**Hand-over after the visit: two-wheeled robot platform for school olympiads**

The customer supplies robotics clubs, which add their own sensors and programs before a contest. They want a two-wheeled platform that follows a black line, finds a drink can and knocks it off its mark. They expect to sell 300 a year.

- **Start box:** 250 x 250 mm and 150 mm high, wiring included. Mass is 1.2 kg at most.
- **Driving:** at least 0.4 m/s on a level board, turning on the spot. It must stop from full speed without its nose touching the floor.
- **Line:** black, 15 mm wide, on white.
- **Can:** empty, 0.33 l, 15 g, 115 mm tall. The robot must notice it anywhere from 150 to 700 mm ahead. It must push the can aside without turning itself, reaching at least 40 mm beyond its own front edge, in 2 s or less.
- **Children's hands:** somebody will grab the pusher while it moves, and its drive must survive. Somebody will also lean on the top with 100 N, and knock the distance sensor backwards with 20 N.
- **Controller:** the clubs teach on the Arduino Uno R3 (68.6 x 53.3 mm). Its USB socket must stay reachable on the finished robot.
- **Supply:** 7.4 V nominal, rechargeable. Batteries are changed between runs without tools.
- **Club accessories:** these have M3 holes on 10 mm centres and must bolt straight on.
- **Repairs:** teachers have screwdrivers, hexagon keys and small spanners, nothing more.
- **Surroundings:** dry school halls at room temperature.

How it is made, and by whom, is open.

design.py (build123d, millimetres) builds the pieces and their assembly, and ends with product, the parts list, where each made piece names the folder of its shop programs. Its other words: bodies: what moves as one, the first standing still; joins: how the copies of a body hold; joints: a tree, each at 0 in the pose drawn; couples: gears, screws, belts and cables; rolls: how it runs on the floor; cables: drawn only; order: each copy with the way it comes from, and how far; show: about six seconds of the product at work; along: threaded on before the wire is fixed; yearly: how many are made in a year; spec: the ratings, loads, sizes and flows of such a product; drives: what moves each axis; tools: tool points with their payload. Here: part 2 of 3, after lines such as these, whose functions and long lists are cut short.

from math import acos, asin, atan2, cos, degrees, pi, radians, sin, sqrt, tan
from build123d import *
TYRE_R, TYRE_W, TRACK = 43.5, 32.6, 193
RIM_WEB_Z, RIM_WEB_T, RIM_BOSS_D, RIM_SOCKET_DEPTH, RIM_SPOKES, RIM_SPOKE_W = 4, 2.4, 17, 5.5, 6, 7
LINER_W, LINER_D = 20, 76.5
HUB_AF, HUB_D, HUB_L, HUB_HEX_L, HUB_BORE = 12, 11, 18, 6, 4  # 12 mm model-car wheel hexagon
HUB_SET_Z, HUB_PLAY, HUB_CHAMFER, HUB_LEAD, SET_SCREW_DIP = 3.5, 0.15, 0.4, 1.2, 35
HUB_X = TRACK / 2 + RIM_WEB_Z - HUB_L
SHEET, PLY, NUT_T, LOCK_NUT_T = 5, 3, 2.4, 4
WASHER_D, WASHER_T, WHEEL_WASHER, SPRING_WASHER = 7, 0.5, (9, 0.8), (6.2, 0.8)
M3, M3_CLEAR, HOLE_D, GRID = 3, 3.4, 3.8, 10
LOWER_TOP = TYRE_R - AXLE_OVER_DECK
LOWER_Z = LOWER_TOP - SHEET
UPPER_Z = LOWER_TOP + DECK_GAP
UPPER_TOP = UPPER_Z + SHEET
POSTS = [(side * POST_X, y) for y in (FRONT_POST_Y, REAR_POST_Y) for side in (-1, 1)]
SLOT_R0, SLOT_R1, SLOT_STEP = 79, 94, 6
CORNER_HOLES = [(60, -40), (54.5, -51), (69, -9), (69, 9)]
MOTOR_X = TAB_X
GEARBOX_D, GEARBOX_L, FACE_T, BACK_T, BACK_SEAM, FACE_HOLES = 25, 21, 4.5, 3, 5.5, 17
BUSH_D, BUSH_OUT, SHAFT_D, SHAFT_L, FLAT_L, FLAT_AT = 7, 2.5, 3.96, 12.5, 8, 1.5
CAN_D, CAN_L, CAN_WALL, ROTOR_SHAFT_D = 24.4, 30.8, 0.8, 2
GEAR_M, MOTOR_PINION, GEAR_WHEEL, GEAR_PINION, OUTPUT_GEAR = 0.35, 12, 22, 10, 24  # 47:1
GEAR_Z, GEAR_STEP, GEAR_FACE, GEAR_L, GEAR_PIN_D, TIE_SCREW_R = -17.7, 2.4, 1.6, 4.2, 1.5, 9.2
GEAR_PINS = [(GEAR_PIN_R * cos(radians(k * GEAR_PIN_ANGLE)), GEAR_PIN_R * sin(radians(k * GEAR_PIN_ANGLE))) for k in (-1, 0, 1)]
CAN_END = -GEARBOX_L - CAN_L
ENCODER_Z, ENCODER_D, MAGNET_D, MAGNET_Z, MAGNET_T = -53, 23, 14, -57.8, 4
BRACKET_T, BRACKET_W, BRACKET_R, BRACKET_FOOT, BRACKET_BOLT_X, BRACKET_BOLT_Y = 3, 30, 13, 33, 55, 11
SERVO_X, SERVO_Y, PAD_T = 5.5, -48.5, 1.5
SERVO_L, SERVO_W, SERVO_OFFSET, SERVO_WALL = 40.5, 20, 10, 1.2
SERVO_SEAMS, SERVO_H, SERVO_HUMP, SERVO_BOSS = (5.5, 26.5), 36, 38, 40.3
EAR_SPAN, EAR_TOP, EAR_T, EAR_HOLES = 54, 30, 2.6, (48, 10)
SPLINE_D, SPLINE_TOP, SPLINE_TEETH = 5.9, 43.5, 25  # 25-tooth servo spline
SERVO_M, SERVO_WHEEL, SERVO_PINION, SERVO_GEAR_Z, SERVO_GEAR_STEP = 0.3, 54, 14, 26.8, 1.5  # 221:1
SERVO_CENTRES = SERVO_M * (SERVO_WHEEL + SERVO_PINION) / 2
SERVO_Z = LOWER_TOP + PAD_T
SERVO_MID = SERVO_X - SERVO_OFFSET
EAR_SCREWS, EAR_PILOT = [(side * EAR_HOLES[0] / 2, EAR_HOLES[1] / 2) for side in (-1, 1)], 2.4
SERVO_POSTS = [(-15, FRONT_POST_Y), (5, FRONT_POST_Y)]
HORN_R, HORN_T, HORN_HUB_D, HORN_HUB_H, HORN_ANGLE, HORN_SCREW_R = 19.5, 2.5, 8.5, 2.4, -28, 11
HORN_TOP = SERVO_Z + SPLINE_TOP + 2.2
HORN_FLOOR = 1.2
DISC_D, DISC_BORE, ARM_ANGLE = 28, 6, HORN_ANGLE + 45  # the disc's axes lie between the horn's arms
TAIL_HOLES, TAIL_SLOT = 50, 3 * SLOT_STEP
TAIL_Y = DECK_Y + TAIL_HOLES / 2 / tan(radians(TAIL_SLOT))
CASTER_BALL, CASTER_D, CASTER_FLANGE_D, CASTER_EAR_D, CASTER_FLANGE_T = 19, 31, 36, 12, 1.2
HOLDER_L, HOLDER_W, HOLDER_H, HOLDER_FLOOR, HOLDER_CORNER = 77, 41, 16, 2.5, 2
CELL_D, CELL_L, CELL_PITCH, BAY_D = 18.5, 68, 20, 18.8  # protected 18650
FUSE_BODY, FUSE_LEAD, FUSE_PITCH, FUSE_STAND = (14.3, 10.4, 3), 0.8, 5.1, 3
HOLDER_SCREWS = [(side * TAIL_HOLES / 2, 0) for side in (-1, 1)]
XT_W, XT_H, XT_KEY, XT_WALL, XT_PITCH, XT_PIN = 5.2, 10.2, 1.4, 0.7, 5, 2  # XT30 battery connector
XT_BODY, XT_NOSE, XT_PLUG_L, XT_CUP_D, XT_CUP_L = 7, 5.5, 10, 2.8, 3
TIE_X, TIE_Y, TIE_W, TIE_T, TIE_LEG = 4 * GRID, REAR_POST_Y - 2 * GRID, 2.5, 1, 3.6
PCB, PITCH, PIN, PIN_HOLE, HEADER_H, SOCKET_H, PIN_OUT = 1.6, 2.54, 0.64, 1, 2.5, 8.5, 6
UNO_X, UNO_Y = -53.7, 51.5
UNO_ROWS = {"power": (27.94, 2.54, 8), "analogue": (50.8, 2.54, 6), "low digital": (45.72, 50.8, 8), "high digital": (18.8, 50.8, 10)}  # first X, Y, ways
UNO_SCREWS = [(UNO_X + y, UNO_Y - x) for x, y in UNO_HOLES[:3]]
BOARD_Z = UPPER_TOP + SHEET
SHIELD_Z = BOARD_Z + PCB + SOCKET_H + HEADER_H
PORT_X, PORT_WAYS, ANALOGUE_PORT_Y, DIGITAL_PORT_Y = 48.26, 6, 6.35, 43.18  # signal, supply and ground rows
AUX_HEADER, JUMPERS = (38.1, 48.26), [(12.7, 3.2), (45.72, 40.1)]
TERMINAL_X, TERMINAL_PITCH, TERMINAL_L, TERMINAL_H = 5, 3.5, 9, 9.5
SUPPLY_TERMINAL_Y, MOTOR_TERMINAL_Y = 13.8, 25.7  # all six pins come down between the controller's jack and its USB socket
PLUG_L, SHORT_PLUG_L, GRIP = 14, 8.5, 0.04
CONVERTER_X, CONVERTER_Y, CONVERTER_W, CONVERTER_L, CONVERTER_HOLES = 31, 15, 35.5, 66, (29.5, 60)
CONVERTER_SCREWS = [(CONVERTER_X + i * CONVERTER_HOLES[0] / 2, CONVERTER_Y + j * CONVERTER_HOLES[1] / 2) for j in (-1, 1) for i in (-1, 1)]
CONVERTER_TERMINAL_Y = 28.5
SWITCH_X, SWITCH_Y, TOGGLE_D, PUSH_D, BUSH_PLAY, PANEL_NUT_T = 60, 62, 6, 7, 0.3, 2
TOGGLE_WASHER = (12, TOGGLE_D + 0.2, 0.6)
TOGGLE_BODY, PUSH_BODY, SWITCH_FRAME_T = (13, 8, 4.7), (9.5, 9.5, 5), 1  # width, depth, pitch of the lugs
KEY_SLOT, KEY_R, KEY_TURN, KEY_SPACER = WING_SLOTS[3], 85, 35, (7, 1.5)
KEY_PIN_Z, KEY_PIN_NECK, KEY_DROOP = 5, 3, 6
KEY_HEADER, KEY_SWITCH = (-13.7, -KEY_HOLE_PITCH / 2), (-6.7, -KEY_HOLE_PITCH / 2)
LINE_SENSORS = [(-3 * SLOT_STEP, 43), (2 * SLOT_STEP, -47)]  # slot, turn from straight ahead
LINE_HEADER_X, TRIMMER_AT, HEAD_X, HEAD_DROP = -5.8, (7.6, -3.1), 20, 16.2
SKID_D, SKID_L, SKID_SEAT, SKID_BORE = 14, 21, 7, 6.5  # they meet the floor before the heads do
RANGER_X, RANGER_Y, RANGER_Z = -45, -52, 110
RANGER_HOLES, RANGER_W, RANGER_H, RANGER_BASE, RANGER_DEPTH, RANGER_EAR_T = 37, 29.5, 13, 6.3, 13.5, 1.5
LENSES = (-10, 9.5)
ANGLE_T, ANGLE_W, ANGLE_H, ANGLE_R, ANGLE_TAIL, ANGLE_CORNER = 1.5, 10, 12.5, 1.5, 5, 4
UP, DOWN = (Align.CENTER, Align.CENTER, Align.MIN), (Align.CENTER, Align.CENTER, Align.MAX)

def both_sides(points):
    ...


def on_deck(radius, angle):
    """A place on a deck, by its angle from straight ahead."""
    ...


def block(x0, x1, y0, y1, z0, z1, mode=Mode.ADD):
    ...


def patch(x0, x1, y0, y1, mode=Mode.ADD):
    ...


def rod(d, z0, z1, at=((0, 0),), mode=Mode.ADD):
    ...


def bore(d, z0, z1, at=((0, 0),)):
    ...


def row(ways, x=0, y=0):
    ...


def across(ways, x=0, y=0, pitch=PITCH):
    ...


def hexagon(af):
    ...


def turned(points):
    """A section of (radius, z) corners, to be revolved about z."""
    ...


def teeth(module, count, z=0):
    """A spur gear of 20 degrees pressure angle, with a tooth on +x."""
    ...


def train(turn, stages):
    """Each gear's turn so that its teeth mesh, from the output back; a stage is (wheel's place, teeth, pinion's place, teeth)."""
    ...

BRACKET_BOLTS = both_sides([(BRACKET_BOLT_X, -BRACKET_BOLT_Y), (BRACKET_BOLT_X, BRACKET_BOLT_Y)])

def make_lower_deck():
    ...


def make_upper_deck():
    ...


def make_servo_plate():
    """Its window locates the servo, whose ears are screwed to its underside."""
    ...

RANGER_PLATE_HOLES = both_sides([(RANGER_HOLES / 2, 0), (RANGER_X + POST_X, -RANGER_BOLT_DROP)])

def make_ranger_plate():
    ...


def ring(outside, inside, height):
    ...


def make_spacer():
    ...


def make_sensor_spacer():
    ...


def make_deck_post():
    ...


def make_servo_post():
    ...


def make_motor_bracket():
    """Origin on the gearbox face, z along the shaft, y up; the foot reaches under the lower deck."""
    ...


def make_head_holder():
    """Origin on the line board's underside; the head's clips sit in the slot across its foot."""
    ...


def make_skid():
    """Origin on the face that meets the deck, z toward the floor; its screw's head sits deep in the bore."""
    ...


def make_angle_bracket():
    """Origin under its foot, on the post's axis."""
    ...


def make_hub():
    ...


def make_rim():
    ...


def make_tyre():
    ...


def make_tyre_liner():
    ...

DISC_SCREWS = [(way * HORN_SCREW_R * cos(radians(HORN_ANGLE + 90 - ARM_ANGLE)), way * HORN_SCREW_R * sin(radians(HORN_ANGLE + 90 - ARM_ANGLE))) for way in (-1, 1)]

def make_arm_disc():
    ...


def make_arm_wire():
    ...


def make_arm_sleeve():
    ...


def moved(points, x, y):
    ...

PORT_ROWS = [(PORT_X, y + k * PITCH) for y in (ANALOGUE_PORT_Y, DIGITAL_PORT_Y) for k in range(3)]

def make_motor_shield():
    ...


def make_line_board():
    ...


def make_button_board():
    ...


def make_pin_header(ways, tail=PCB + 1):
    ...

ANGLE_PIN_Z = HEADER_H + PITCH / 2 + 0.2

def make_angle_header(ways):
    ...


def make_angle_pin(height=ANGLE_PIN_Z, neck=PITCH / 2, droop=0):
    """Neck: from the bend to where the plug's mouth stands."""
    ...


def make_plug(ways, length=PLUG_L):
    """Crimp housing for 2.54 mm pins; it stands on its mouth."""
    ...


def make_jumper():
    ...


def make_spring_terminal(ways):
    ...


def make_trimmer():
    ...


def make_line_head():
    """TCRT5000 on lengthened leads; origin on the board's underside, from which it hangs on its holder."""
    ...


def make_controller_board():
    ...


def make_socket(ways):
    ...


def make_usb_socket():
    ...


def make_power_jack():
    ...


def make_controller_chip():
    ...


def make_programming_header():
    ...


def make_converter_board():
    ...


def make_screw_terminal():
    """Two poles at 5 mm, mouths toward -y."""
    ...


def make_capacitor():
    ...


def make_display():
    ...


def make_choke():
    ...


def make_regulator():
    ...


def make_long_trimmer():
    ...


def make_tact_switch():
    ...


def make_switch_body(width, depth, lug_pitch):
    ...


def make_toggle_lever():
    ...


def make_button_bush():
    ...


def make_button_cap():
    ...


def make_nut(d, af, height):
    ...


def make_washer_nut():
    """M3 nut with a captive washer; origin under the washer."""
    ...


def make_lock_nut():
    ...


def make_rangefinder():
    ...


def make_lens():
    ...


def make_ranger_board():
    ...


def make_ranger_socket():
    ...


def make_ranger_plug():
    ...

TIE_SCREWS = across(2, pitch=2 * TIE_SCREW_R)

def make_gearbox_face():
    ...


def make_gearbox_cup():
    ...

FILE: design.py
def make_tie_screw():
    with BuildPart() as screw:
        rod(2, 0.5 - GEARBOX_L, -1.6)
        rod(3.5, -1.6, -0.2)
        with Locations((0, 0, -0.2)):
            Box(2, 0.5, 1.6, mode=Mode.SUBTRACT)
            Box(0.5, 2, 1.6, mode=Mode.SUBTRACT)
    return screw.part


def make_bush():
    with BuildPart() as bush:
        rod(BUSH_D, -FACE_T, BUSH_OUT)
        bore(HUB_BORE + 0.02, -FACE_T, BUSH_OUT)
    return bush.part


def make_gear_pin():
    with BuildPart() as pin:
        rod(GEAR_PIN_D, 1 - GEARBOX_L, 1.5 - FACE_T)
    return pin.part


def compound_gear(module, wheel, pinion, face, length, pin_d):
    with BuildPart() as gear:
        extrude(teeth(module, wheel), face)
        extrude(teeth(module, pinion), length)
        bore(pin_d + 0.05, 0, length)
    return gear.part


def make_motor_gear():
    return compound_gear(GEAR_M, GEAR_WHEEL, GEAR_PINION, GEAR_FACE, GEAR_L, GEAR_PIN_D)


def make_output_shaft():
    gear_z = GEAR_Z + 4 * GEAR_STEP - 0.4
    with BuildPart() as shaft:
        rod(SHAFT_D, gear_z, SHAFT_L)
        chamfer(shaft.edges().sort_by(Axis.Z)[-1], 0.3)
        extrude(teeth(GEAR_M, OUTPUT_GEAR, gear_z), 2.5)
        rod(6, gear_z, -FACE_T - 0.1)
        rod(6, BUSH_OUT + 0.1, BUSH_OUT + 0.6)  # retaining ring
        block(FLAT_AT, SHAFT_D, -SHAFT_D, SHAFT_D, SHAFT_L - FLAT_L, SHAFT_L, Mode.SUBTRACT)
    return shaft.part


def make_motor_can():
    with BuildPart() as can:
        rod(CAN_D, CAN_END, -GEARBOX_L)
        fillet(can.edges().sort_by(Axis.Z)[-1], 0.8)
        bore(CAN_D - 2 * CAN_WALL, CAN_END, -GEARBOX_L - 1)
        rod(6, -GEARBOX_L, 2 - GEARBOX_L)
        bore(ROTOR_SHAFT_D + 0.04, CAN_END, 0)
        with Locations((0, 0, -GEARBOX_L - 2)):
            with PolarLocations(CAN_D / 2, 2, 25):  # the magnets' stakes
                Box(1, 2.4, 2, mode=Mode.SUBTRACT)
        with Locations((0, 0, CAN_END)):
            with PolarLocations(CAN_D / 2, 4, 20):  # the brush cap's crimps
                Box(1, 2, 2.4, mode=Mode.SUBTRACT)
    return can.part


def make_field_magnet():
    with BuildPart() as magnet:
        with BuildSketch(Plane.XY.offset(-GEARBOX_L - 3)):
            Circle(CAN_D / 2 - CAN_WALL)
            Circle(8.9, mode=Mode.SUBTRACT)
            patch(-CAN_D, 3, -CAN_D, CAN_D, Mode.SUBTRACT)
        extrude(amount=-18)
    return magnet.part


def make_brush_cap():
    with BuildPart() as cap:
        rod(CAN_D - 2 * CAN_WALL, CAN_END - 0.6, CAN_END + 2)
        rod(6.4, ENCODER_Z, CAN_END)
        with Locations(*[(x, 0, ENCODER_Z) for x in (-9.2, 9.2)]):
            Box(0.6, 2, CAN_END - ENCODER_Z, align=UP)
        with Locations(*[(x, 0, CAN_END) for x in (-3.55, 3.55)]):
            Box(3, 1.6, 5, align=UP)  # brushes
        bore(ROTOR_SHAFT_D + 0.04, ENCODER_Z, CAN_END + 2)
    return cap.part


def make_rotor():
    with BuildPart() as rotor:
        with BuildSketch(Plane.XY.offset(-GEARBOX_L - 4)):
            Circle(8.5)
            with PolarLocations(6.5, 3):
                Rectangle(6, 1.8, mode=Mode.SUBTRACT)
        extrude(amount=-16)
        rod(12, -GEARBOX_L - 22.5, -GEARBOX_L - 1.2)  # windings
        rod(4, CAN_END + 2.1, -GEARBOX_L - 22.5)  # commutator
        rod(ROTOR_SHAFT_D, MAGNET_Z - MAGNET_T, GEAR_Z)
        extrude(teeth(GEAR_M, MOTOR_PINION, GEAR_Z - 0.8), GEAR_FACE + 1)
    return rotor.part


def make_encoder_magnet():
    with BuildPart() as magnet:
        add(ring(MAGNET_D, ROTOR_SHAFT_D, MAGNET_T))
        bore(MAGNET_D - 3, 0, 0.4)
    return magnet.part


ENCODER_SOCKET = (-7, 7, 7.6, 13.6, ENCODER_Z - PCB - 4.8, ENCODER_Z - PCB)


def make_encoder_board():
    with BuildPart() as board:
        rod(ENCODER_D, ENCODER_Z - PCB, ENCODER_Z)
        block(*ENCODER_SOCKET[:4], ENCODER_Z - PCB, ENCODER_Z)
        bore(4, ENCODER_Z - PCB, ENCODER_Z)
    return board.part


def make_hall_sensor():
    with BuildPart() as sensor:
        block(MAGNET_D / 2 + 0.8, MAGNET_D / 2 + 2.3, -2, 2, MAGNET_Z - MAGNET_T + 0.5, ENCODER_Z - PCB)
    return sensor.part


def encoder_tongue(mode, over=0):
    x0, x1, y0, y1, z0, z1 = ENCODER_SOCKET
    block(x0 + 0.6 - over, x1 - 0.6 + over, y1 - 4, y1, z0 + 0.7, z1 - 0.6, mode)
    block(-0.8, 0.8, y1 - 4, y1, z0, z0 + 0.7, mode)


def make_encoder_socket():
    with BuildPart() as socket:
        block(*ENCODER_SOCKET)
        encoder_tongue(Mode.SUBTRACT)
    return socket.part


def make_encoder_plug():
    x0, x1, y0, y1, z0, z1 = ENCODER_SOCKET
    with BuildPart() as plug:
        encoder_tongue(Mode.ADD, GRIP / 2)
        block(x0, x1, y1, y1 + 2, z0, z1 - 0.2)
    return plug.part


# ======================================================================== Bought: servo
SERVO_BACK, SERVO_FRONT = -SERVO_OFFSET - SERVO_L / 2, SERVO_L / 2 - SERVO_OFFSET
SERVO_SHELF = SERVO_SEAMS[1] - SERVO_WALL
SERVO_MOTOR_AT, SERVO_PIN_AT = (-2 * SERVO_CENTRES, 0), (-SERVO_CENTRES, 0)
SERVO_BEARING_Z, SERVO_LEAD_Z = SERVO_H - SERVO_WALL, 3.5


def servo_plan(z, inset=0):
    with BuildSketch(Plane.XY.offset(z), mode=Mode.PRIVATE) as s:
        with Locations((-SERVO_OFFSET, 0)):
            RectangleRounded(SERVO_L - 2 * inset, SERVO_W - 2 * inset, max(1.5 - inset, 0.3))
    return s.sketch


def make_servo_case():
    with BuildPart() as case:
        extrude(servo_plan(0), SERVO_H)
        chamfer(case.edges().group_by(Axis.Z)[-1] + case.edges().group_by(Axis.Z)[0], 0.8)
        for z in SERVO_SEAMS:
            extrude(servo_plan(z - 0.25, -1) - servo_plan(z - 0.25, 0.4), 0.5, mode=Mode.SUBTRACT)
        with BuildSketch(Plane.XY.offset(EAR_TOP)):
            with Locations((-SERVO_OFFSET, 0)):
                RectangleRounded(EAR_SPAN, SERVO_W - 1.5, 1.5)
                with GridLocations(*EAR_HOLES, 2, 2):
                    Circle(2.2, mode=Mode.SUBTRACT)
        extrude(amount=-EAR_T)
        with BuildSketch(Plane.XY.offset(SERVO_H)):
            Circle(SERVO_W / 2 - 1)
            patch(SERVO_BACK + 4, 0, -7.5, 7.5)
        extrude(amount=SERVO_HUMP - SERVO_H)
        block(SERVO_BACK + 5.5, -12, -6, 6, SERVO_HUMP, SERVO_HUMP + 0.7)
        rod(13, SERVO_HUMP, SERVO_BOSS - 0.8)
        rod(10.5, SERVO_HUMP, SERVO_BOSS)
        block(SERVO_FRONT, SERVO_FRONT + 4, -3.2, 3.2, SERVO_LEAD_Z - 2, SERVO_LEAD_Z + 2)  # grommet
        extrude(servo_plan(SERVO_WALL, SERVO_WALL), SERVO_SHELF - SERVO_WALL, mode=Mode.SUBTRACT)
        extrude(servo_plan(SERVO_SEAMS[1], SERVO_WALL), SERVO_BEARING_Z - SERVO_SEAMS[1], mode=Mode.SUBTRACT)
        bore(10, SERVO_BEARING_Z, SERVO_BEARING_Z + 3)
        bore(6.2, SERVO_BEARING_Z, SERVO_BOSS)
        bore(3.1, SERVO_SHELF, SERVO_SEAMS[1], [(0, 0), SERVO_MOTOR_AT])
        rod(GEAR_PIN_D, SERVO_SEAMS[1], SERVO_BEARING_Z, [SERVO_PIN_AT])
    return case.part


def make_servo_motor():
    with BuildPart() as motor:
        rod(15.5, SERVO_SHELF - 19, SERVO_SHELF)
        bore(1.55, SERVO_SHELF - 17, SERVO_SHELF)
    return motor.part


def make_servo_pinion():
    with BuildPart() as pinion:
        rod(1.5, SERVO_SHELF - 16.9, SERVO_GEAR_Z)
        extrude(teeth(SERVO_M, SERVO_PINION, SERVO_GEAR_Z - 0.2), 1.4)
    return pinion.part


def make_servo_gear():
    return compound_gear(SERVO_M, SERVO_WHEEL, SERVO_PINION, 1, 2.6, GEAR_PIN_D)


def spline(z):
    outline = [(SPLINE_D / 2 - 0.3 * (k % 2), pi * k / SPLINE_TEETH) for k in range(2 * SPLINE_TEETH)]
    with BuildSketch(Plane.XY.offset(z), mode=Mode.PRIVATE) as s:
        Polygon(*[(r * cos(a), r * sin(a)) for r, a in outline], align=None)
    return s.sketch


def make_servo_output():
    gear_z = SERVO_GEAR_Z + 3 * SERVO_GEAR_STEP
    with BuildPart() as output:
        rod(GEAR_PIN_D, SERVO_SHELF - 4, gear_z)
        extrude(teeth(SERVO_M, SERVO_WHEEL, gear_z), 2.2)
        rod(7, gear_z, SERVO_BEARING_Z - 0.05)
        rod(5.96, gear_z, SERVO_BOSS)
        extrude(spline(SERVO_BOSS), SPLINE_TOP - SERVO_BOSS)
        bore(M3, SPLINE_TOP - 6.5, SPLINE_TOP)
    return output.part


def make_servo_bearing():
    return ring(10, 6, 3)


def make_servo_potentiometer():
    with BuildPart() as pot:
        block(-5.5, 5.5, -5.5, 5.5, SERVO_SHELF - 6, SERVO_SHELF)
        bore(GEAR_PIN_D + 0.05, SERVO_SHELF - 4.1, SERVO_SHELF)
    return pot.part


def make_servo_board():
    with BuildPart() as board:
        extrude(servo_plan(SERVO_LEAD_Z - 0.5, SERVO_WALL), 1)
        with Locations((-6, -3.5, SERVO_LEAD_Z + 0.5), (-6, 3.5, SERVO_LEAD_Z + 0.5), (2, 0, SERVO_LEAD_Z + 0.5)):
            Box(5, 4, 1.5, align=UP)
    return board.part


def make_horn():
    """Origin on its top face."""
    socket_top = SERVO_Z + SPLINE_TOP - HORN_TOP
    with BuildPart() as horn:
        with BuildSketch():
            with PolarLocations(0, 4):
                Polygon((0, -3.4), (HORN_R - 2.3, -2.3), (HORN_R - 2.3, 2.3), (0, 3.4), align=None)
            with PolarLocations(HORN_R - 2.3, 4):
                Circle(2.3)
            for r in (HORN_SCREW_R, HORN_SCREW_R + 3, HORN_SCREW_R + 6):
                with PolarLocations(r, 4):
                    Circle(0.8, mode=Mode.SUBTRACT)
        extrude(amount=-HORN_T)
        rod(HORN_HUB_D, -HORN_T - HORN_HUB_H, -HORN_T)
        extrude(spline(socket_top), -HORN_T - HORN_HUB_H, mode=Mode.SUBTRACT)
        bore(3.2, socket_top, 0)
        bore(6, socket_top + HORN_FLOOR, 0)
    return horn.part


def make_servo_pad():
    with BuildPart() as pad:
        Box(SERVO_L - 2, SERVO_W - 2, PAD_T, align=UP)
    return pad.part


# ======================================================================== Bought: ball support, cells and fasteners
def make_caster_cup():
    """Pressed steel housing; origin at the ball's centre."""
    top, r = LOWER_Z - CASTER_BALL / 2, CASTER_D / 2
    with BuildPart() as cup:
        with BuildSketch(Plane.XY.offset(top)):
            SlotCenterToCenter(TAIL_HOLES, CASTER_EAR_D)
            Circle(CASTER_FLANGE_D / 2)
        extrude(amount=-CASTER_FLANGE_T)
        revolve(turned([(0, top), (r, top), (r, 1), (r - 5, -4), (0, -4)]), Axis.Z)
        Sphere(CASTER_BALL / 2 + 0.05, mode=Mode.SUBTRACT)
        revolve(turned([(0, top), (r - 1.5, top), (r - 1.5, 2), (0, top - 1.5)]), Axis.Z, mode=Mode.SUBTRACT)  # the hollow behind the race, whose small balls aren't drawn
        bore(M3_CLEAR, top - CASTER_FLANGE_T, top, HOLDER_SCREWS)
    return cup.part


def make_caster_ball():
    with BuildPart() as ball:
        Sphere(CASTER_BALL / 2)
    return ball.part


CELL_Z = HOLDER_FLOOR + CELL_D / 2
HOLDER_END, EYELET_D, EYELET_HEAD = 2, 2.5, 0.6
CONTACT_T = HOLDER_L / 2 - HOLDER_END - CELL_L / 2


def make_cell_holder():
    with BuildPart() as holder:
        Box(HOLDER_L, HOLDER_W, HOLDER_H, align=UP)
        fillet(holder.edges().filter_by(Axis.Z), HOLDER_CORNER)
        with BuildSketch(Plane.YZ):
            with Locations(*both_sides([(CELL_PITCH / 2, HOLDER_FLOOR + BAY_D / 2)])):
                Circle(BAY_D / 2)
                Rectangle(CELL_D - 0.8, CELL_D, align=(Align.CENTER, Align.MIN))
        extrude(amount=HOLDER_L / 2 - HOLDER_END, both=True, mode=Mode.SUBTRACT)
        with Locations(Plane.YZ):
            bore(EYELET_D, -HOLDER_L, HOLDER_L, both_sides([(CELL_PITCH / 2, CELL_Z)]))
        block(-15, 15, -HOLDER_W, HOLDER_W, CELL_Z - 2, HOLDER_H, Mode.SUBTRACT)
        with Locations(*[(x, y, HOLDER_FLOOR) for x, y in HOLDER_SCREWS]):
            CounterSinkHole(M3_CLEAR / 2, 3.36, counter_sink_angle=90)
            Cylinder(3.4, HOLDER_H, align=UP, mode=Mode.SUBTRACT)
    return holder.part


def make_cell_contact():
    with BuildPart() as contact:
        Cone(4, 2.6, CONTACT_T, align=UP)
        rod(EYELET_D, -HOLDER_END, 0)
        rod(2 * EYELET_D, -HOLDER_END - EYELET_HEAD, -HOLDER_END)
    return contact.part


def make_battery_fuse():
    """Radial resettable fuse; origin between the two eyelets that its leads lie on."""
    (length, width, thick), half = FUSE_BODY, FUSE_LEAD / 2
    with BuildPart() as fuse:
        with BuildSketch():
            with Locations((-FUSE_STAND - length / 2, 0)):
                RectangleRounded(length, width, 2)
        extrude(amount=thick / 2, both=True)
        block(-FUSE_STAND - 1, 0, FUSE_PITCH / 2 - half, FUSE_PITCH / 2 + half, -half, half)
        block(-FUSE_LEAD, 0, FUSE_PITCH / 2, CELL_PITCH / 2 + EYELET_D, -half, half)
        mirror(about=Plane.XZ)
    return fuse.part


def make_cell():
    with BuildPart() as cell:
        rod(CELL_D, 0, CELL_L - 1.2)
        chamfer(cell.edges().filter_by(GeomType.CIRCLE), 0.4)
        rod(6.6, CELL_L - 1.2, CELL_L)
    return cell.part


XT_POLES = across(2, pitch=XT_PITCH)  # minus, plus


def xt_section(inset=0):
    """Two bevelled corners key the connector."""
    with BuildSketch(mode=Mode.PRIVATE) as s:
        Rectangle(XT_W - 2 * inset, XT_H - 2 * inset)
        chamfer(s.vertices().group_by(Axis.Y)[0], XT_KEY - inset / 2)
    return s.sketch


def make_battery_socket():
    """On the holder's leads, with its contacts shrouded; origin on the shoulder that the plug meets."""
    with BuildPart() as socket:
        extrude(xt_section(), -XT_BODY)
        extrude(xt_section(XT_WALL + 0.05), XT_NOSE)
        chamfer(socket.edges().group_by(Axis.Z)[-1], 0.3)
        bore(XT_PIN - GRIP, 0, XT_NOSE, XT_POLES)
        rod(XT_CUP_D, -XT_BODY - XT_CUP_L, -XT_BODY, XT_POLES)
    return socket.part


def make_battery_plug():
    with BuildPart() as plug:
        extrude(xt_section(), XT_PLUG_L)
        extrude(xt_section(XT_WALL), XT_NOSE + 0.2, mode=Mode.SUBTRACT)
        rod(XT_PIN, 1, XT_PLUG_L, XT_POLES)
        rod(XT_CUP_D, XT_PLUG_L, XT_PLUG_L + XT_CUP_L, XT_POLES)
    return plug.part


def make_cable_tie():
    """Drawn tight over the battery socket and through two holes of the deck; origin on the deck's top."""
    inside = [(TIE_LEG, -SHEET), (TIE_LEG, 0), (XT_W / 2, XT_H), (-XT_W / 2, XT_H), (-TIE_LEG, 0), (-TIE_LEG, -SHEET)]
    with BuildPart() as tie:
        with BuildSketch(Plane.XZ):
            Polygon(*inside, align=None)
            offset(amount=TIE_T)
            Polygon(*inside, align=None, mode=Mode.SUBTRACT)
        extrude(amount=TIE_W / 2, both=True)
        with Locations((0, 0, -SHEET)):
            Box(4.5, 4.5, 3.5, align=DOWN)
    return tie.part


def make_pan_screw(d, length, head_d, head_h):
    with BuildPart() as screw:
        rod(head_d, 0, head_h)
        fillet(screw.edges().sort_by(Axis.Z)[-1], head_h / 2)
        rod(d, -length, 0)
        with Locations((0, 0, head_h)):
            Box(d, d / 4, head_h, mode=Mode.SUBTRACT)
            Box(d / 4, d, head_h, mode=Mode.SUBTRACT)
    return screw.part


def make_m3_screw(length):
    return make_pan_screw(M3, length, 5.6, 2.4)


def make_cheese_screw(length):
    with BuildPart() as screw:
        rod(5.5, 0, 2)
        fillet(screw.edges().sort_by(Axis.Z)[-1], 0.3)
        rod(M3, -length, 0)
        with Locations((0, 0, 2)):
            Box(6, 0.8, 1.7, mode=Mode.SUBTRACT)
    return screw.part


def make_washer_screw(screw, washer=(WASHER_D, WASHER_T), sprung=False):
    """A screw with a plain washer, and a split spring washer if sprung, captive on its shank; origin under the plain washer."""
    d, seat = washer
    with BuildPart() as part:
        rod(d, 0, seat)
        if sprung:
            rod(SPRING_WASHER[0], seat, seat + SPRING_WASHER[1])
            block(-0.3, 0.3, -d, -M3 / 2, seat, seat + SPRING_WASHER[1], Mode.SUBTRACT)
        with Locations((0, 0, seat + sprung * SPRING_WASHER[1])):
            add(screw)
    return part.part


def make_countersunk_screw():
    with BuildPart() as screw:
        revolve(turned([(0, 0), (3.36, 0), (M3 / 2, -1.86), (M3 / 2, -14), (0, -14)]), Axis.Z)
        extrude(hexagon(2), -1.5, mode=Mode.SUBTRACT)
    return screw.part


def make_set_screw():
    with BuildPart() as screw:
        rod(M3, -4, 0)
        extrude(hexagon(1.5), -1.5, mode=Mode.SUBTRACT)
    return screw.part


# ======================================================================== Places
def at(x, y, z, turn=0):
    return Location((x, y, z), (0, 0, turn))


def under(x, y, z):
    return Location((x, y, z), (180, 0, 0))


def on_axle(side, x):
    """z outward along the axle, y up."""
    return Location(Plane((side * x, 0, TYRE_R), (0, side, 0), (side, 0, 0)))


SIDES = (-1, 1)
MOTORS = [on_axle(side, MOTOR_X) for side in SIDES]
FLAT_TURNS = (-SET_SCREW_DIP, 180 + SET_SCREW_DIP)
HUBS = [on_axle(side, HUB_X) * Rot(Z=turn) for side, turn in zip(SIDES, FLAT_TURNS)]
WHEELS = [hub * Pos(Z=TRACK / 2 - HUB_X) for hub in HUBS]
GEAR_SEATS = [GEAR_PINS[k] for k in (0, 1, 2, 1)]
MOTOR_STAGES = [((0, 0), OUTPUT_GEAR, GEAR_SEATS[3], GEAR_PINION), *((GEAR_SEATS[k], GEAR_WHEEL, GEAR_SEATS[k - 1], GEAR_PINION) for k in (3, 2, 1)),
                (GEAR_SEATS[0], GEAR_WHEEL, (0, 0), MOTOR_PINION)]
MOTOR_TURNS = [train(turn, MOTOR_STAGES) for turn in FLAT_TURNS]
MOTOR_GEARS = [motor * at(*GEAR_SEATS[k], GEAR_Z + k * GEAR_STEP, turns[3 - k]) for motor, turns in zip(MOTORS, MOTOR_TURNS) for k in range(4)]
SERVO = at(SERVO_X, SERVO_Y, SERVO_Z)
SERVO_SEATS = [SERVO_PIN_AT, (0, 0), SERVO_PIN_AT]
SERVO_STAGES = [(a, SERVO_WHEEL, b, SERVO_PINION) for a, b in zip([(0, 0), *SERVO_SEATS], [*SERVO_SEATS, SERVO_MOTOR_AT])]
SERVO_TURNS = train(HORN_ANGLE, SERVO_STAGES)
SERVO_GEARS = [SERVO * at(*SERVO_SEATS[k], SERVO_GEAR_Z + k * SERVO_GEAR_STEP, SERVO_TURNS[2 - k]) for k in range(3)]
SERVO_PINION_AT = SERVO * at(*SERVO_MOTOR_AT, 0, SERVO_TURNS[3])
SERVO_PLATE_Z = SERVO_Z + EAR_TOP
ARM = at(SERVO_X, SERVO_Y, HORN_TOP, ARM_ANGLE)
CASTER, HOLDER = at(0, TAIL_Y, CASTER_BALL / 2), at(0, TAIL_Y, LOWER_TOP)
HOLDER_BOLTS = moved(HOLDER_SCREWS, 0, TAIL_Y)
CONNECTOR = Location((TIE_X, TIE_Y - XT_BODY / 2, LOWER_TOP + XT_H / 2), (90, 0, 0))
CELLS = [HOLDER * Location((way * CELL_L / 2, way * CELL_PITCH / 2, CELL_Z), (0, -way * 90, 0)) for way in SIDES]
LINE_BOLTS = [on_deck(SLOT_R1, slot) for slot, _ in LINE_SENSORS]
SKID_BOLTS = both_sides(CORNER_HOLES[1:2])  # wide apart, for a lean on either front corner
LINE_BOARDS = [at(x, y, LOWER_TOP + PLY, turn - 90) for (x, y), (_, turn) in zip(LINE_BOLTS, LINE_SENSORS)]
LINE_PLUGS = [board * Location((LINE_HEADER_X - PITCH / 2, across(4)[k][1], PCB + ANGLE_PIN_Z), (0, -90, 0)) for board in LINE_BOARDS for k in (0, 1, 3)]
KEY_BOLT = on_deck(KEY_R, 180 - KEY_SLOT)
KEY = at(*KEY_BOLT, UPPER_TOP + KEY_SPACER[1], KEY_TURN)
KEY_PLUG = KEY * Location((*KEY_HEADER, PCB + KEY_PIN_Z), (0, -90 - KEY_DROOP, 0)) * Pos(Z=KEY_PIN_NECK)
UNO, UNO_TOP = at(UNO_X, UNO_Y, BOARD_Z, -90), at(UNO_X, UNO_Y, BOARD_Z + PCB, -90)
SHIELD, SHIELD_TOP = at(UNO_X, UNO_Y, SHIELD_Z, -90), at(UNO_X, UNO_Y, SHIELD_Z + PCB, -90)
ANALOGUE_PLUGS = [SHIELD_TOP * Pos(PORT_X + k * PITCH, ANALOGUE_PORT_Y + PITCH, HEADER_H) for k in range(3)]  # A0, A1, A2
DIGITAL_PLUGS = [SHIELD_TOP * Pos(PORT_X + k * PITCH, DIGITAL_PORT_Y + PITCH, HEADER_H) for k in range(5)]  # D11, D10, D3, D2, D12
AUX_PLUGS = [SHIELD_TOP * Pos(x, y, HEADER_H) for x, y in row(3, *AUX_HEADER)]  # ground, D8, D9
CONVERTER, CONVERTER_TOP = at(CONVERTER_X, CONVERTER_Y, BOARD_Z), at(CONVERTER_X, CONVERTER_Y, BOARD_Z + PCB)
CONVERTER_TERMINALS = [CONVERTER_TOP * at(0, way * CONVERTER_TERMINAL_Y, 0, 90 + way * 90) for way in SIDES]  # output, input
BOARD_BOLTS = UNO_SCREWS + CONVERTER_SCREWS
TOGGLE, PUSH = at(SWITCH_X, SWITCH_Y, UPPER_TOP), at(-SWITCH_X, SWITCH_Y, UPPER_TOP)
RANGER = Location(Plane.XZ.shift_origin((0, 0, RANGER_Z))) * Pos(RANGER_X, 0, -RANGER_Y)
RANGER_BOLTS = [(x, y, RANGER_EAR_T) for x, y in RANGER_PLATE_HOLES[:2]] + [(*RANGER_PLATE_HOLES[2], ANGLE_T)]

if __name__ == "__main__":
    spacer, sensor_spacer, deck_post, servo_post, bracket = make_spacer(), make_sensor_spacer(), make_deck_post(), make_servo_post(), make_motor_bracket()
    hub, rim, tyre, liner, line_board = make_hub(), make_rim(), make_tyre(), make_tyre_liner(), make_line_board()
    m3 = {length: make_m3_screw(length) for length in (6, 10, 14, 16)}
    nut, washer_nut, lock_nut, washer = make_nut(M3, 5.5, NUT_T), make_washer_nut(), make_lock_nut(), ring(WASHER_D, M3 + 0.2, WASHER_T)
    post_screw, bracket_screw = make_washer_screw(make_cheese_screw(12), sprung=True), make_washer_screw(m3[14], sprung=True)
    sensor_screw, converter_screw, wheel_screw = make_washer_screw(m3[14]), make_washer_screw(m3[16]), make_washer_screw(make_pan_screw(4, 10, 8, 3.1), WHEEL_WASHER)
    set_screw, countersunk, disc_screw, servo_screw = make_set_screw(), make_countersunk_screw(), make_pan_screw(2.2, 6.5, 4.2, 1.8), make_pan_screw(2.9, 8, 5.5, 2.4)
    face, cup, tie, bush, gear_pin, gear, shaft = make_gearbox_face(), make_gearbox_cup(), make_tie_screw(), make_bush(), make_gear_pin(), make_motor_gear(), make_output_shaft()
    can, field, brush_cap, rotor, magnet = make_motor_can(), make_field_magnet(), make_brush_cap(), make_rotor(), make_encoder_magnet()
    encoder, hall, encoder_socket, encoder_plug = make_encoder_board(), make_hall_sensor(), make_encoder_socket(), make_encoder_plug()
    servo_gear, cell, contact, lens, capacitor, screw_terminal = make_servo_gear(), make_cell(), make_cell_contact(), make_lens(), make_capacitor(), make_screw_terminal()
    line_header, angle_pin, trimmer, line_head, jumper, jumper_header = make_angle_header(4), make_angle_pin(), make_trimmer(), make_line_head(), make_jumper(), make_pin_header(2)
    tact_switch, key_pin, head_holder, skid = make_tact_switch(), make_angle_pin(KEY_PIN_Z, KEY_PIN_NECK, KEY_DROOP), make_head_holder(), make_skid()
    port_row, single_plug, long_plug, short_plug = make_pin_header(PORT_WAYS), make_plug(1), make_plug(3), make_plug(3, SHORT_PLUG_L)
    sockets, stack_pins = {n: make_socket(n) for n in (6, 8, 10)}, {n: make_pin_header(n) for n in (6, 8, 10)}
    rows_of = lambda n: [(x, y) for x, y, ways in UNO_ROWS.values() if ways == n]

    assembly = Compound(children=[
        at(0, 0, LOWER_Z) * make_lower_deck(),  # Lower deck-1
        at(0, 0, UPPER_Z) * make_upper_deck(),  # Upper deck-1

        *[at(x, y, LOWER_TOP + WASHER_T) * deck_post for x, y in POSTS],  # Deck post
        *[at(x, y, LOWER_TOP) * washer for x, y in POSTS + SERVO_POSTS],  # Post washer
        *[under(x, y, UPPER_Z) * washer for x, y in POSTS],  # Post washer
        *[under(x, y, SERVO_PLATE_Z) * washer for x, y in SERVO_POSTS],  # Post washer
        *[under(x, y, LOWER_Z) * washer_nut for x, y in POSTS + SERVO_POSTS],  # Post nut
        *[at(x, y, UPPER_TOP, 30) * post_screw for x, y in POSTS[1:]],  # Post screw
        *[at(x, y, SERVO_PLATE_Z + SHEET) * post_screw for x, y in SERVO_POSTS],  # Post screw

        *[motor * bracket for motor in MOTORS],  # Motor bracket
        *[at(x, y, LOWER_TOP) * bracket_screw for x, y in BRACKET_BOLTS],  # Bracket screw
        *[under(x, y, LOWER_Z - BRACKET_T) * lock_nut for x, y in BRACKET_BOLTS],  # Bracket nut
        *[motor * Pos(way * FACE_HOLES / 2, 0, BRACKET_T) * m3[6] for motor in MOTORS for way in SIDES],  # Motor screw
        *[motor * face for motor in MOTORS],  # Gearbox face
        *[motor * cup for motor in MOTORS],  # Gearbox cup
        *[motor * Pos(x, y) * tie for motor in MOTORS for x, y in TIE_SCREWS],  # Gearbox screw
        *[motor * bush for motor in MOTORS],  # Gearbox bush
        *[motor * Pos(x, y) * gear_pin for motor in MOTORS for x, y in GEAR_PINS],  # Gear pin
        *[place * gear for place in MOTOR_GEARS[0::4]],  # First gear
        *[place * gear for place in MOTOR_GEARS[1::4]],  # Second gear
        *[place * gear for place in MOTOR_GEARS[2::4]],  # Third gear
        *[place * gear for place in MOTOR_GEARS[3::4]],  # Fourth gear
        *[motor * Rot(Z=turn) * shaft for motor, turn in zip(MOTORS, FLAT_TURNS)],  # Output shaft
        *[motor * can for motor in MOTORS],  # Motor can
        *[motor * Rot(Z=turn) * field for motor in MOTORS for turn in (0, 180)],  # Field magnet
        *[motor * brush_cap for motor in MOTORS],  # Brush cap
        *[motor * Rot(Z=turns[4]) * rotor for motor, turns in zip(MOTORS, MOTOR_TURNS)],  # Rotor
        *[motor * Pos(Z=MAGNET_Z - MAGNET_T) * magnet for motor in MOTORS],  # Encoder magnet
        *[motor * encoder for motor in MOTORS],  # Encoder board
        *[motor * Rot(Z=turn) * hall for motor in MOTORS for turn in (-45, -135)],  # Hall sensor
        *[motor * encoder_socket for motor in MOTORS],  # Encoder socket
        *[motor * encoder_plug for motor in MOTORS],  # Encoder plug

        *[place * hub for place in HUBS],  # Hub
        *[place * Location((FLAT_AT + 4, 0, HUB_SET_Z), (0, 90, 0)) * set_screw for place in HUBS],  # Set screw
        *[place * rim for place in WHEELS],  # Rim
        *[place * tyre for place in WHEELS],  # Tyre
        *[place * Pos(Z=-LINER_W / 2) * liner for place in WHEELS],  # Tyre liner
        *[place * Pos(Z=RIM_WEB_Z + RIM_WEB_T) * wheel_screw for place in WHEELS],  # Wheel screw

        CASTER * make_caster_cup(),  # Caster cup-1
        CASTER * make_caster_ball(),  # Caster ball-1
        HOLDER * make_cell_holder(),  # Cell holder-1
        *[place * cell for place in CELLS],  # Cell
        *[place * end * contact for place in CELLS for end in (Pos(Z=-CONTACT_T), under(0, 0, CELL_L + CONTACT_T))],  # Cell contact
        *[at(x, y, LOWER_TOP + HOLDER_FLOOR) * countersunk for x, y in HOLDER_BOLTS],  # Holder screw
        *[under(x, y, LOWER_Z - CASTER_FLANGE_T) * lock_nut for x, y in HOLDER_BOLTS],  # Holder nut
        HOLDER * Pos(-HOLDER_L / 2 - EYELET_HEAD, 0, CELL_Z) * make_battery_fuse(),  # Battery fuse-1
        CONNECTOR * make_battery_socket(),  # Battery socket-1
        CONNECTOR * make_battery_plug(),  # Battery plug-1
        at(TIE_X, TIE_Y, LOWER_TOP) * make_cable_tie(),  # Cable tie-1

        at(SERVO_MID, SERVO_Y, LOWER_TOP) * make_servo_pad(),  # Servo pad-1
        *[at(x, y, LOWER_TOP + WASHER_T) * servo_post for x, y in SERVO_POSTS],  # Servo post
        at(SERVO_MID, SERVO_Y, SERVO_PLATE_Z) * make_servo_plate(),  # Servo plate-1
        *[under(SERVO_MID + x, SERVO_Y + y, SERVO_PLATE_Z - EAR_T) * servo_screw for x, y in EAR_SCREWS],  # Servo screw
        SERVO * make_servo_case(),  # Servo case-1
        SERVO * Pos(*SERVO_MOTOR_AT) * make_servo_motor(),  # Servo motor-1
        SERVO_PINION_AT * make_servo_pinion(),  # Servo pinion-1
        SERVO_GEARS[0] * servo_gear,  # First servo gear-1
        SERVO_GEARS[1] * servo_gear,  # Second servo gear-1
        SERVO_GEARS[2] * servo_gear,  # Third servo gear-1
        SERVO * Rot(Z=HORN_ANGLE) * make_servo_output(),  # Servo output-1
        SERVO * Pos(Z=SERVO_BEARING_Z) * make_servo_bearing(),  # Servo bearing-1
        SERVO * make_servo_potentiometer(),  # Servo potentiometer-1
        SERVO * make_servo_board(),  # Servo board-1
        at(SERVO_X, SERVO_Y, HORN_TOP, HORN_ANGLE) * make_horn(),  # Horn-1
        SERVO * Pos(Z=SPLINE_TOP + HORN_FLOOR) * m3[6],  # Horn screw-1
        ARM * make_arm_disc(),  # Arm disc-1
        *[ARM * Pos(x, y, PLY) * disc_screw for x, y in DISC_SCREWS],  # Disc screw
        ARM * make_arm_wire(),  # Arm wire-1
        ARM * make_arm_sleeve(),  # Arm sleeve-1

        *[place * line_board for place in LINE_BOARDS],  # Line board
        *[place * Pos(LINE_HEADER_X, 0, PCB) * line_header for place in LINE_BOARDS],  # Line header
        *[place * Pos(x, y, PCB) * angle_pin for place in LINE_BOARDS for x, y in across(4, LINE_HEADER_X)],  # Line header pin
        *[place * Pos(*TRIMMER_AT, PCB) * trimmer for place in LINE_BOARDS],  # Line trimmer
        *[place * Pos(HEAD_X, 0) * head_holder for place in LINE_BOARDS],  # Head holder
        *[under(x, y, LOWER_Z) * skid for x, y in SKID_BOLTS],  # Skid
        *[under(x, y, LOWER_Z - SKID_SEAT) * m3[16] for x, y in SKID_BOLTS],  # Skid screw
        *[at(x, y, LOWER_TOP) * washer_nut for x, y in SKID_BOLTS],  # Skid nut
        *[place * Pos(HEAD_X, 0) * line_head for place in LINE_BOARDS],  # Line head
        *[place * Pos(Z=-PLY) * sensor_spacer for place in LINE_BOARDS],  # Sensor spacer
        *[place * Pos(Z=PCB) * sensor_screw for place in (*LINE_BOARDS, KEY)],  # Sensor screw
        *[place * washer_nut for place in (*(under(*xy, LOWER_Z) for xy in LINE_BOLTS), under(*KEY_BOLT, UPPER_Z))],  # Sensor nut
        at(*KEY_BOLT, UPPER_TOP) * ring(KEY_SPACER[0], M3 + 0.2, KEY_SPACER[1]),  # Button spacer-1
        KEY * make_button_board(),  # Button board-1
        KEY * Pos(*KEY_SWITCH, PCB) * tact_switch,  # Button key-1
        KEY * Pos(*KEY_HEADER, PCB) * make_angle_header(3),  # Button header-1
        *[KEY * Pos(x, y, PCB) * key_pin for x, y in across(3, *KEY_HEADER)],  # Button header pin

        *[at(x, y, UPPER_TOP) * spacer for x, y in BOARD_BOLTS],  # Spacer
        *[at(x, y, BOARD_Z + PCB) * m3[16] for x, y in UNO_SCREWS],  # Board screw
        *[at(x, y, BOARD_Z + PCB) * converter_screw for x, y in CONVERTER_SCREWS],  # Converter screw
        *[under(x, y, UPPER_Z) * washer_nut for x, y in BOARD_BOLTS],  # Board nut
        UNO * make_controller_board(),  # Controller board-1
        *[UNO_TOP * Pos(x, y) * sockets[6] for x, y in rows_of(6)],  # Six-way socket
        *[UNO_TOP * Pos(x, y) * sockets[8] for x, y in rows_of(8)],  # Eight-way socket
        *[UNO_TOP * Pos(x, y) * sockets[10] for x, y in rows_of(10)],  # Ten-way socket
        UNO_TOP * make_usb_socket(),  # USB socket-1
        UNO_TOP * make_power_jack(),  # Power jack-1
        UNO_TOP * make_controller_chip(),  # Controller chip-1
        UNO_TOP * make_programming_header(),  # Programming header-1

        SHIELD * make_motor_shield(),  # Motor shield-1
        *[SHIELD * under(x, y, 0) * stack_pins[6] for x, y in rows_of(6)],  # Six-way pins
        *[SHIELD * under(x, y, 0) * stack_pins[8] for x, y in rows_of(8)],  # Eight-way pins
        *[SHIELD * under(x, y, 0) * stack_pins[10] for x, y in rows_of(10)],  # Ten-way pins
        *[SHIELD_TOP * Pos(x, y) * port_row for x, y in PORT_ROWS[0::3]],  # Signal row
        *[SHIELD_TOP * Pos(x, y) * port_row for x, y in PORT_ROWS[1::3]],  # Supply row
        *[SHIELD_TOP * Pos(x, y) * port_row for x, y in PORT_ROWS[2::3]],  # Ground row
        SHIELD_TOP * Pos(*AUX_HEADER) * make_pin_header(3),  # Servo header-1
        *[SHIELD_TOP * Pos(x, y) * jumper_header for x, y in JUMPERS],  # Jumper header
        *[SHIELD_TOP * Pos(x, y, HEADER_H) * jumper for x, y in JUMPERS],  # Jumper
        SHIELD_TOP * Pos(TERMINAL_X, SUPPLY_TERMINAL_Y) * make_spring_terminal(2),  # Supply terminal-1
        SHIELD_TOP * Pos(TERMINAL_X, MOTOR_TERMINAL_Y) * make_spring_terminal(4),  # Motor terminal-1
        *[place * single_plug for place in LINE_PLUGS + AUX_PLUGS],  # Single plug
        *[place * long_plug for place in (*ANALOGUE_PLUGS, KEY_PLUG)],  # Sensor plug
        *[place * short_plug for place in DIGITAL_PLUGS],  # Short plug

        CONVERTER * make_converter_board(),  # Converter board-1
        *[place * screw_terminal for place in CONVERTER_TERMINALS],  # Converter terminal
        *[CONVERTER_TOP * Pos(x, y) * capacitor for x, y in ((5.5, -17.5), (3.5, 18.5))],  # Converter capacitor
        CONVERTER_TOP * Pos(-10.5, 0) * make_display(),  # Converter display-1
        CONVERTER_TOP * Pos(4, -5) * make_choke(),  # Converter choke-1
        CONVERTER_TOP * Pos(11, 7.5) * make_regulator(),  # Converter regulator-1
        CONVERTER_TOP * Pos(14.5, -6) * make_long_trimmer(),  # Converter trimmer-1
        CONVERTER_TOP * Pos(-13.5, -21) * tact_switch,  # Converter key-1
        TOGGLE * make_switch_body(*TOGGLE_BODY),  # Main switch-1
        TOGGLE * make_toggle_lever(),  # Main switch lever-1
        TOGGLE * ring(*TOGGLE_WASHER),  # Main switch washer-1
        TOGGLE * Pos(Z=TOGGLE_WASHER[2]) * make_nut(TOGGLE_D, 9, PANEL_NUT_T),  # Main switch nut-1
        PUSH * make_switch_body(*PUSH_BODY),  # Start button-1
        PUSH * make_button_bush(),  # Start button bush-1
        PUSH * make_button_cap(),  # Start button cap-1
        PUSH * make_nut(PUSH_D, 10, PANEL_NUT_T),  # Start button nut-1

        at(*POSTS[0], UPPER_TOP) * spacer,  # Spacer
        at(*POSTS[0], BOARD_Z) * make_angle_bracket(),  # Angle bracket-1
        at(*POSTS[0], BOARD_Z + ANGLE_T) * m3[16],  # Angle screw-1
        RANGER * Pos(Z=-SHEET) * make_ranger_plate(),  # Rangefinder plate-1
        RANGER * make_rangefinder(),  # Rangefinder-1
        *[RANGER * Pos(x, 0, RANGER_DEPTH - 3) * lens for x in LENSES],  # Rangefinder lens
        RANGER * make_ranger_board(),  # Rangefinder board-1
        RANGER * make_ranger_socket(),  # Rangefinder socket-1
        RANGER * make_ranger_plug(),  # Rangefinder plug-1
        *[RANGER * Pos(x, y, z) * m3[10] for x, y, z in RANGER_BOLTS],  # Rangefinder screw
        *[RANGER * under(x, y, -SHEET) * nut for x, y, _ in RANGER_BOLTS],  # Rangefinder nut
    ])


# ======================================================================== Product
def copies(name, *numbers):
    return [f"{name}-{k}" for k in numbers]


def upto(name, count):
    return copies(name, *range(1, count + 1))


def made(folder, material, finish, **more):
    return {"folder": folder, "material": material, "finish": finish, **more}


def bought(name, material, finish, grams=None, **more):
    return {"bought": name, "material": material, "finish": finish, **({"grams": grams} if grams else {}), **more}


def unit(name, parts):
    """The parts of one bought unit: piece: (material, finish, grams)."""
    return {piece: bought(name, *look) for piece, look in parts.items()}


def standard(size, *pieces):
    return {piece: {"bought": size, "finish": "zinc steel"} for piece in pieces}


def thread(male, d, pitch, z0, z1, x=0):
    return {"male": male, "d": d, "pitch": pitch, "from": [x, 0, z0], "to": [x, 0, z1]}


def with_washers(name, d, pitch, reach):
    """A screw that comes with captive washers, and reaches so far past them."""
    return bought(name, "steel", "zinc steel", threads=[thread(True, d, pitch, 0, -reach)])


def spot(place, x=0, y=0, z=0):
    return [round(v, 3) for v in (place * Pos(x, y, z)).position]


def way_of(place, x=0, y=0, z=1):
    return [round(v, 3) for v in (place * Pos(x, y, z)).position - place.position]


RED, WHITE, BLACK, DARK, BLUE = "#c8182c plastic", "#f4f0f4 plastic", "#18181a plastic", "#3c3c42 plastic", "#1560d0 plastic"
GEARS, SERVO_TRAIN = [f"{k} gear" for k in ("First", "Second", "Third", "Fourth")], [f"{k} servo gear" for k in ("First", "Second", "Third")]
PIECES = {
    "Lower deck": made("lower_deck", "PVC", RED, inside=WHITE),  # both decks are white sheet with a red top face
    "Upper deck": made("upper_deck", "PVC", RED, inside=WHITE),
    "Servo plate": made("servo_plate", "PVC", WHITE),
    "Rangefinder plate": made("ranger_plate", "PVC", WHITE),
    "Spacer": made("spacer", "PVC", WHITE),
    "Sensor spacer": made("sensor_spacer", "plywood", "walnut"),
    "Arm disc": made("arm_disc", "plywood", "walnut"),
    "Arm wire": made("arm_wire", "copper", "copper"),
    "Deck post": made("deck_post", "brass C360", "brass"),
    "Servo post": made("servo_post", "brass C360", "brass"),
    "Hub": made("hub", "brass C360", "brass"),
    "Motor bracket": made("motor_bracket", "PETG", "#f26a1b plastic"),
    "Head holder": made("head_holder", "PETG", BLACK),
    "Skid": made("skid", "PETG", BLACK),
    "Angle bracket": made("angle_bracket", "steel DC01", "zinc steel"),
    "Motor shield": made("motor_shield", "FR4", "#2a2c2a plastic"),
    "Line board": made("line_board", "FR4", "#1c4f8c plastic"),
    # M3 joints through the sheet are tightened to 0.25 N m, which is 15 MPa under a washer.
    # Screws that go into tapped metal or a plain nut have a locking patch on their thread
    **standard("ISO7045 M3x6", "Motor screw", "Horn screw"),
    **standard("ISO7045 M3x10", "Rangefinder screw"),
    **standard("ISO7045 M3x16", "Board screw", "Angle screw", "Skid screw"),
    **standard("ISO10642 M3x14", "Holder screw"),
    **standard("ISO4026 M3x4", "Set screw"),
    **standard("TAPPING 2.2x6.5", "Disc screw"),
    **standard("TAPPING 2.9x8", "Servo screw"),
    **standard("ISO10511 M3", "Bracket nut", "Holder nut"),
    **standard("ISO4032 M3", "Rangefinder nut"),
    **standard("ISO7089 M3", "Post washer"),
    "Post screw": with_washers("slotted cheese head screw M3 x 12 with captive spring and plain washers", M3, 0.5, 12 - WASHER_T - SPRING_WASHER[1]),
    "Bracket screw": with_washers("pan head screw M3 x 14 with captive spring and plain washers", M3, 0.5, 14 - WASHER_T - SPRING_WASHER[1]),
    "Sensor screw": with_washers("pan head screw M3 x 14 with captive washer", M3, 0.5, 14 - WASHER_T),
    "Converter screw": with_washers("pan head screw M3 x 16 with captive washer", M3, 0.5, 16 - WASHER_T),
    "Wheel screw": with_washers("pan head screw M4 x 10 with captive washer", 4, 0.7, 10 - WHEEL_WASHER[1]),
    **{piece: bought("hexagon nut M3 with captive washer", "steel", "zinc steel", threads=[thread(False, M3, 0.5, WASHER_T, WASHER_T + NUT_T)]) for piece in ("Post nut", "Sensor nut", "Board nut", "Skid nut")},
    **unit("1:10 model-car wheel 87 x 33 with 12 mm hexagon, its tyre glued on over a foam liner", {
        "Rim": ("ABS", BLACK, 17), "Tyre": ("rubber NR", "black rubber", 42), "Tyre liner": ("foam", "dark grey foam", 4)}),
    **unit("GA25-370 DC motor, 6 V, 2.2 A stall, with 47:1 spur gearbox and Hall encoder", {
        "Gearbox face": ("zinc", "zinc steel", 11), "Gearbox cup": ("zinc", "zinc steel", 13), "Gearbox screw": ("steel", "steel", 0.5),
        "Gearbox bush": ("sintered bronze", "bronze", 1.3), "Gear pin": ("steel", "steel", 0.2), **{name: ("sintered steel", "blackened steel", 0.6) for name in GEARS},
        "Output shaft": ("steel", "steel", 3.2), "Motor can": ("steel", "zinc steel", 17), "Field magnet": ("ferrite", DARK, 6),
        "Brush cap": ("PA6", BLACK, 1.5), "Rotor": ("steel", "copper", 24), "Encoder magnet": ("bonded ferrite", BLACK, 2),
        "Encoder board": ("FR4", "#1f6b3a plastic", 1.4), "Hall sensor": ("epoxy", BLACK, 0.1), "Encoder socket": ("PA6", WHITE, 0.4)}),
    **unit("MG996R standard servo 6 V, 1.1 N m, 221:1 metal gearbox", {
        "Servo case": ("ABS", DARK, 13), "Servo motor": ("steel", "zinc steel", 22), "Servo pinion": ("brass", "brass", 0.5), **{name: ("brass", "brass", 2) for name in SERVO_TRAIN},
        "Servo output": ("brass", "brass", 6), "Servo bearing": ("steel", "steel", 0.8), "Servo potentiometer": ("PA6", BLACK, 2), "Servo board": ("FR4", "#1f6b3a plastic", 2)}),
    **unit("flanged ball transfer unit, 19 mm steel ball, holes 50 apart", {"Caster cup": ("steel", "zinc steel", 46), "Caster ball": ("steel", "steel", 28)}),
    **unit("cell holder for two 18650 in series, with spring contacts and leads", {"Cell holder": ("PP", BLACK, 16), "Cell contact": ("steel", "nickel", 0.5)}),
    **unit("Arduino Uno R3 controller, 6 to 20 V", {
        "Controller board": ("FR4", "#14407c plastic", 12), "Six-way socket": ("PBT", BLACK, 0.5), "Eight-way socket": ("PBT", BLACK, 0.7), "Ten-way socket": ("PBT", BLACK, 0.9),
        "USB socket": ("steel", "nickel", 3.5), "Power jack": ("PBT", BLACK, 1.5), "Controller chip": ("epoxy", BLACK, 4), "Programming header": ("PBT", BLACK, 0.4)}),
    **unit("LM2596 step-down converter module with voltmeter, 3 A, set to 6 V", {
        "Converter board": ("FR4", "#1c4f8c plastic", 7), "Converter terminal": ("PA6", BLUE, 1.5), "Converter capacitor": ("aluminium", "aluminium", 1.3),
        "Converter display": ("epoxy", "#d8d6d4 plastic", 2.5), "Converter choke": ("ferrite", DARK, 4), "Converter regulator": ("epoxy", BLACK, 1.5),
        "Converter trimmer": ("PBT", BLUE, 0.8), "Converter key": ("PA6", DARK, 0.3)}),
    **unit("Sharp GP2Y0A21 infrared rangefinder, 5 V, 100 to 800 mm", {
        "Rangefinder": ("ABS", DARK, 2.8), "Rangefinder lens": ("acrylic", BLACK, 0.1), "Rangefinder board": ("phenolic laminate", "#c9a060 plastic", 0.3), "Rangefinder socket": ("PA6", WHITE, 0.2)}),
    **unit("MTS-101 toggle switch, 6 A", {"Main switch": ("PA6", BLUE, 2), "Main switch lever": ("brass", "nickel", 2)}),
    **unit("PBS-110 push button, 1 A", {"Start button": ("PA6", BLACK, 1.2), "Start button bush": ("brass", "nickel", 1.2), "Start button cap": ("ABS", "#f0cc10 plastic", 0.2)}),
    "Main switch washer": bought("panel washer 6.2 x 12", "steel", "nickel"),
    "Main switch nut": bought("panel nut M6 x 0.75", "brass", "nickel", threads=[thread(False, TOGGLE_D, 0.75, 0, PANEL_NUT_T)]),
    "Start button nut": bought("panel nut M7 x 0.75", "brass", "nickel", threads=[thread(False, PUSH_D, 0.75, 0, PANEL_NUT_T)]),
    "Cell": bought("18650 lithium-ion cell, 3.7 V 2200 mAh, with protection circuit", "steel", "#4a74c8 plastic", 45),
    "Battery fuse": bought("RGEF500 resettable fuse, 16 V, holds 5 A", "epoxy", "#d8b040 plastic", 0.8),
    "Battery socket": bought("XT30 socket, 2 poles, keyed, 15 A", "PA6", "#e8c020 plastic", 0.9),
    "Battery plug": bought("XT30 plug, 2 poles, keyed, 15 A", "PA6", "#e8c020 plastic", 0.9),
    "Cable tie": bought("releasable cable tie 2.5 x 100", "PA6", BLACK, 0.2),
    "Horn": bought("cross servo horn, 25 teeth", "PA6", BLACK, 1.2),
    "Servo pad": bought("soft self-adhesive foam pad, 2 mm", "foam", "black foam", 0.2),  # a cushion on the deck, drawn as the servo squeezes it, by a quarter
    "Arm sleeve": bought("PVC insulation, 1.6 x 3.2 mm", "PVC", "#23904a plastic", 1),  # it comes extruded on the wire, whose end is stripped
    "Line head": bought("TCRT5000 reflective sensor, its leads lengthened with insulated wire", "PC", BLACK, 0.5),
    "Line trimmer": bought("3362P trimmer, 10k", "PBT", BLUE, 0.4),
    **unit("right-angle pin header 1 x 4, 2.54 mm", {"Line header": ("PBT", BLACK, 0.1), "Line header pin": ("brass", "nickel", 0.05)}),
    **unit("KY-004 key switch module, 5 V, with 10k pull-up and right-angle header", {
        "Button board": ("FR4", "#2a2c2a plastic", 0.8), "Button key": ("PA6", BLACK, 0.3), "Button header": ("PBT", BLACK, 0.1), "Button header pin": ("brass", "nickel", 0.05)}),
    "Button spacer": bought("nylon spacer 3.2 x 7 x 1.5", "PA6", BLACK),
    "Six-way pins": bought("pin header 1 x 6, 2.54 mm", "PBT", BLACK, 0.4),
    "Eight-way pins": bought("pin header 1 x 8, 2.54 mm", "PBT", BLACK, 0.5),
    "Ten-way pins": bought("pin header 1 x 10, 2.54 mm", "PBT", BLACK, 0.6),
    "Signal row": bought("white pin header 1 x 6, 2.54 mm", "PBT", WHITE, 0.4),
    "Supply row": bought("red pin header 1 x 6, 2.54 mm", "PBT", "#e0405a plastic", 0.4),
    "Ground row": bought("black pin header 1 x 6, 2.54 mm", "PBT", BLACK, 0.4),
    "Servo header": bought("pin header 1 x 3, 2.54 mm", "PBT", BLACK, 0.2),
    "Jumper header": bought("pin header 1 x 2, 2.54 mm", "PBT", WHITE, 0.1),
    "Jumper": bought("jumper link, 2.54 mm, 3 A", "PBT", "#e8d020 plastic", 0.1),
    "Supply terminal": bought("spring terminal block, 2 poles, 3.5 mm, 8 A", "PA6", "#9a9ca0 plastic", 1.2),
    "Motor terminal": bought("spring terminal block, 4 poles, 3.5 mm, 8 A", "PA6", "#9a9ca0 plastic", 2.3),
    "Single plug": bought("crimp plug, 1 way, 2.54 mm", "PA6", BLACK, 0.15),
    "Sensor plug": bought("crimp plug, 3 ways, 2.54 mm", "PA6", BLACK, 0.45),
    "Short plug": bought("short crimp plug, 3 ways, 2.54 mm", "PA6", DARK, 0.3),
    "Encoder plug": bought("JST PH plug, 6 ways, 2 A", "PA6", WHITE, 0.3),
    "Rangefinder plug": bought("JST PH plug, 3 ways", "PA6", WHITE, 0.2),
}
PIECES["Gearbox face"]["threads"] = [thread(False, M3, 0.5, 0, -FACE_T, side * FACE_HOLES / 2) for side in SIDES]
PIECES["Servo output"]["threads"] = [thread(False, M3, 0.5, SPLINE_TOP, SPLINE_TOP - 6.5)]
PIECES["Main switch lever"]["threads"] = [thread(True, TOGGLE_D, 0.75, 4, -SHEET)]
PIECES["Start button bush"]["threads"] = [thread(True, PUSH_D, 0.75, 3, -SHEET)]

# ---- Bodies, joints and gearing
BODIES, JOINTS, COUPLES, DRIVES = {"chassis": []}, [], [], []
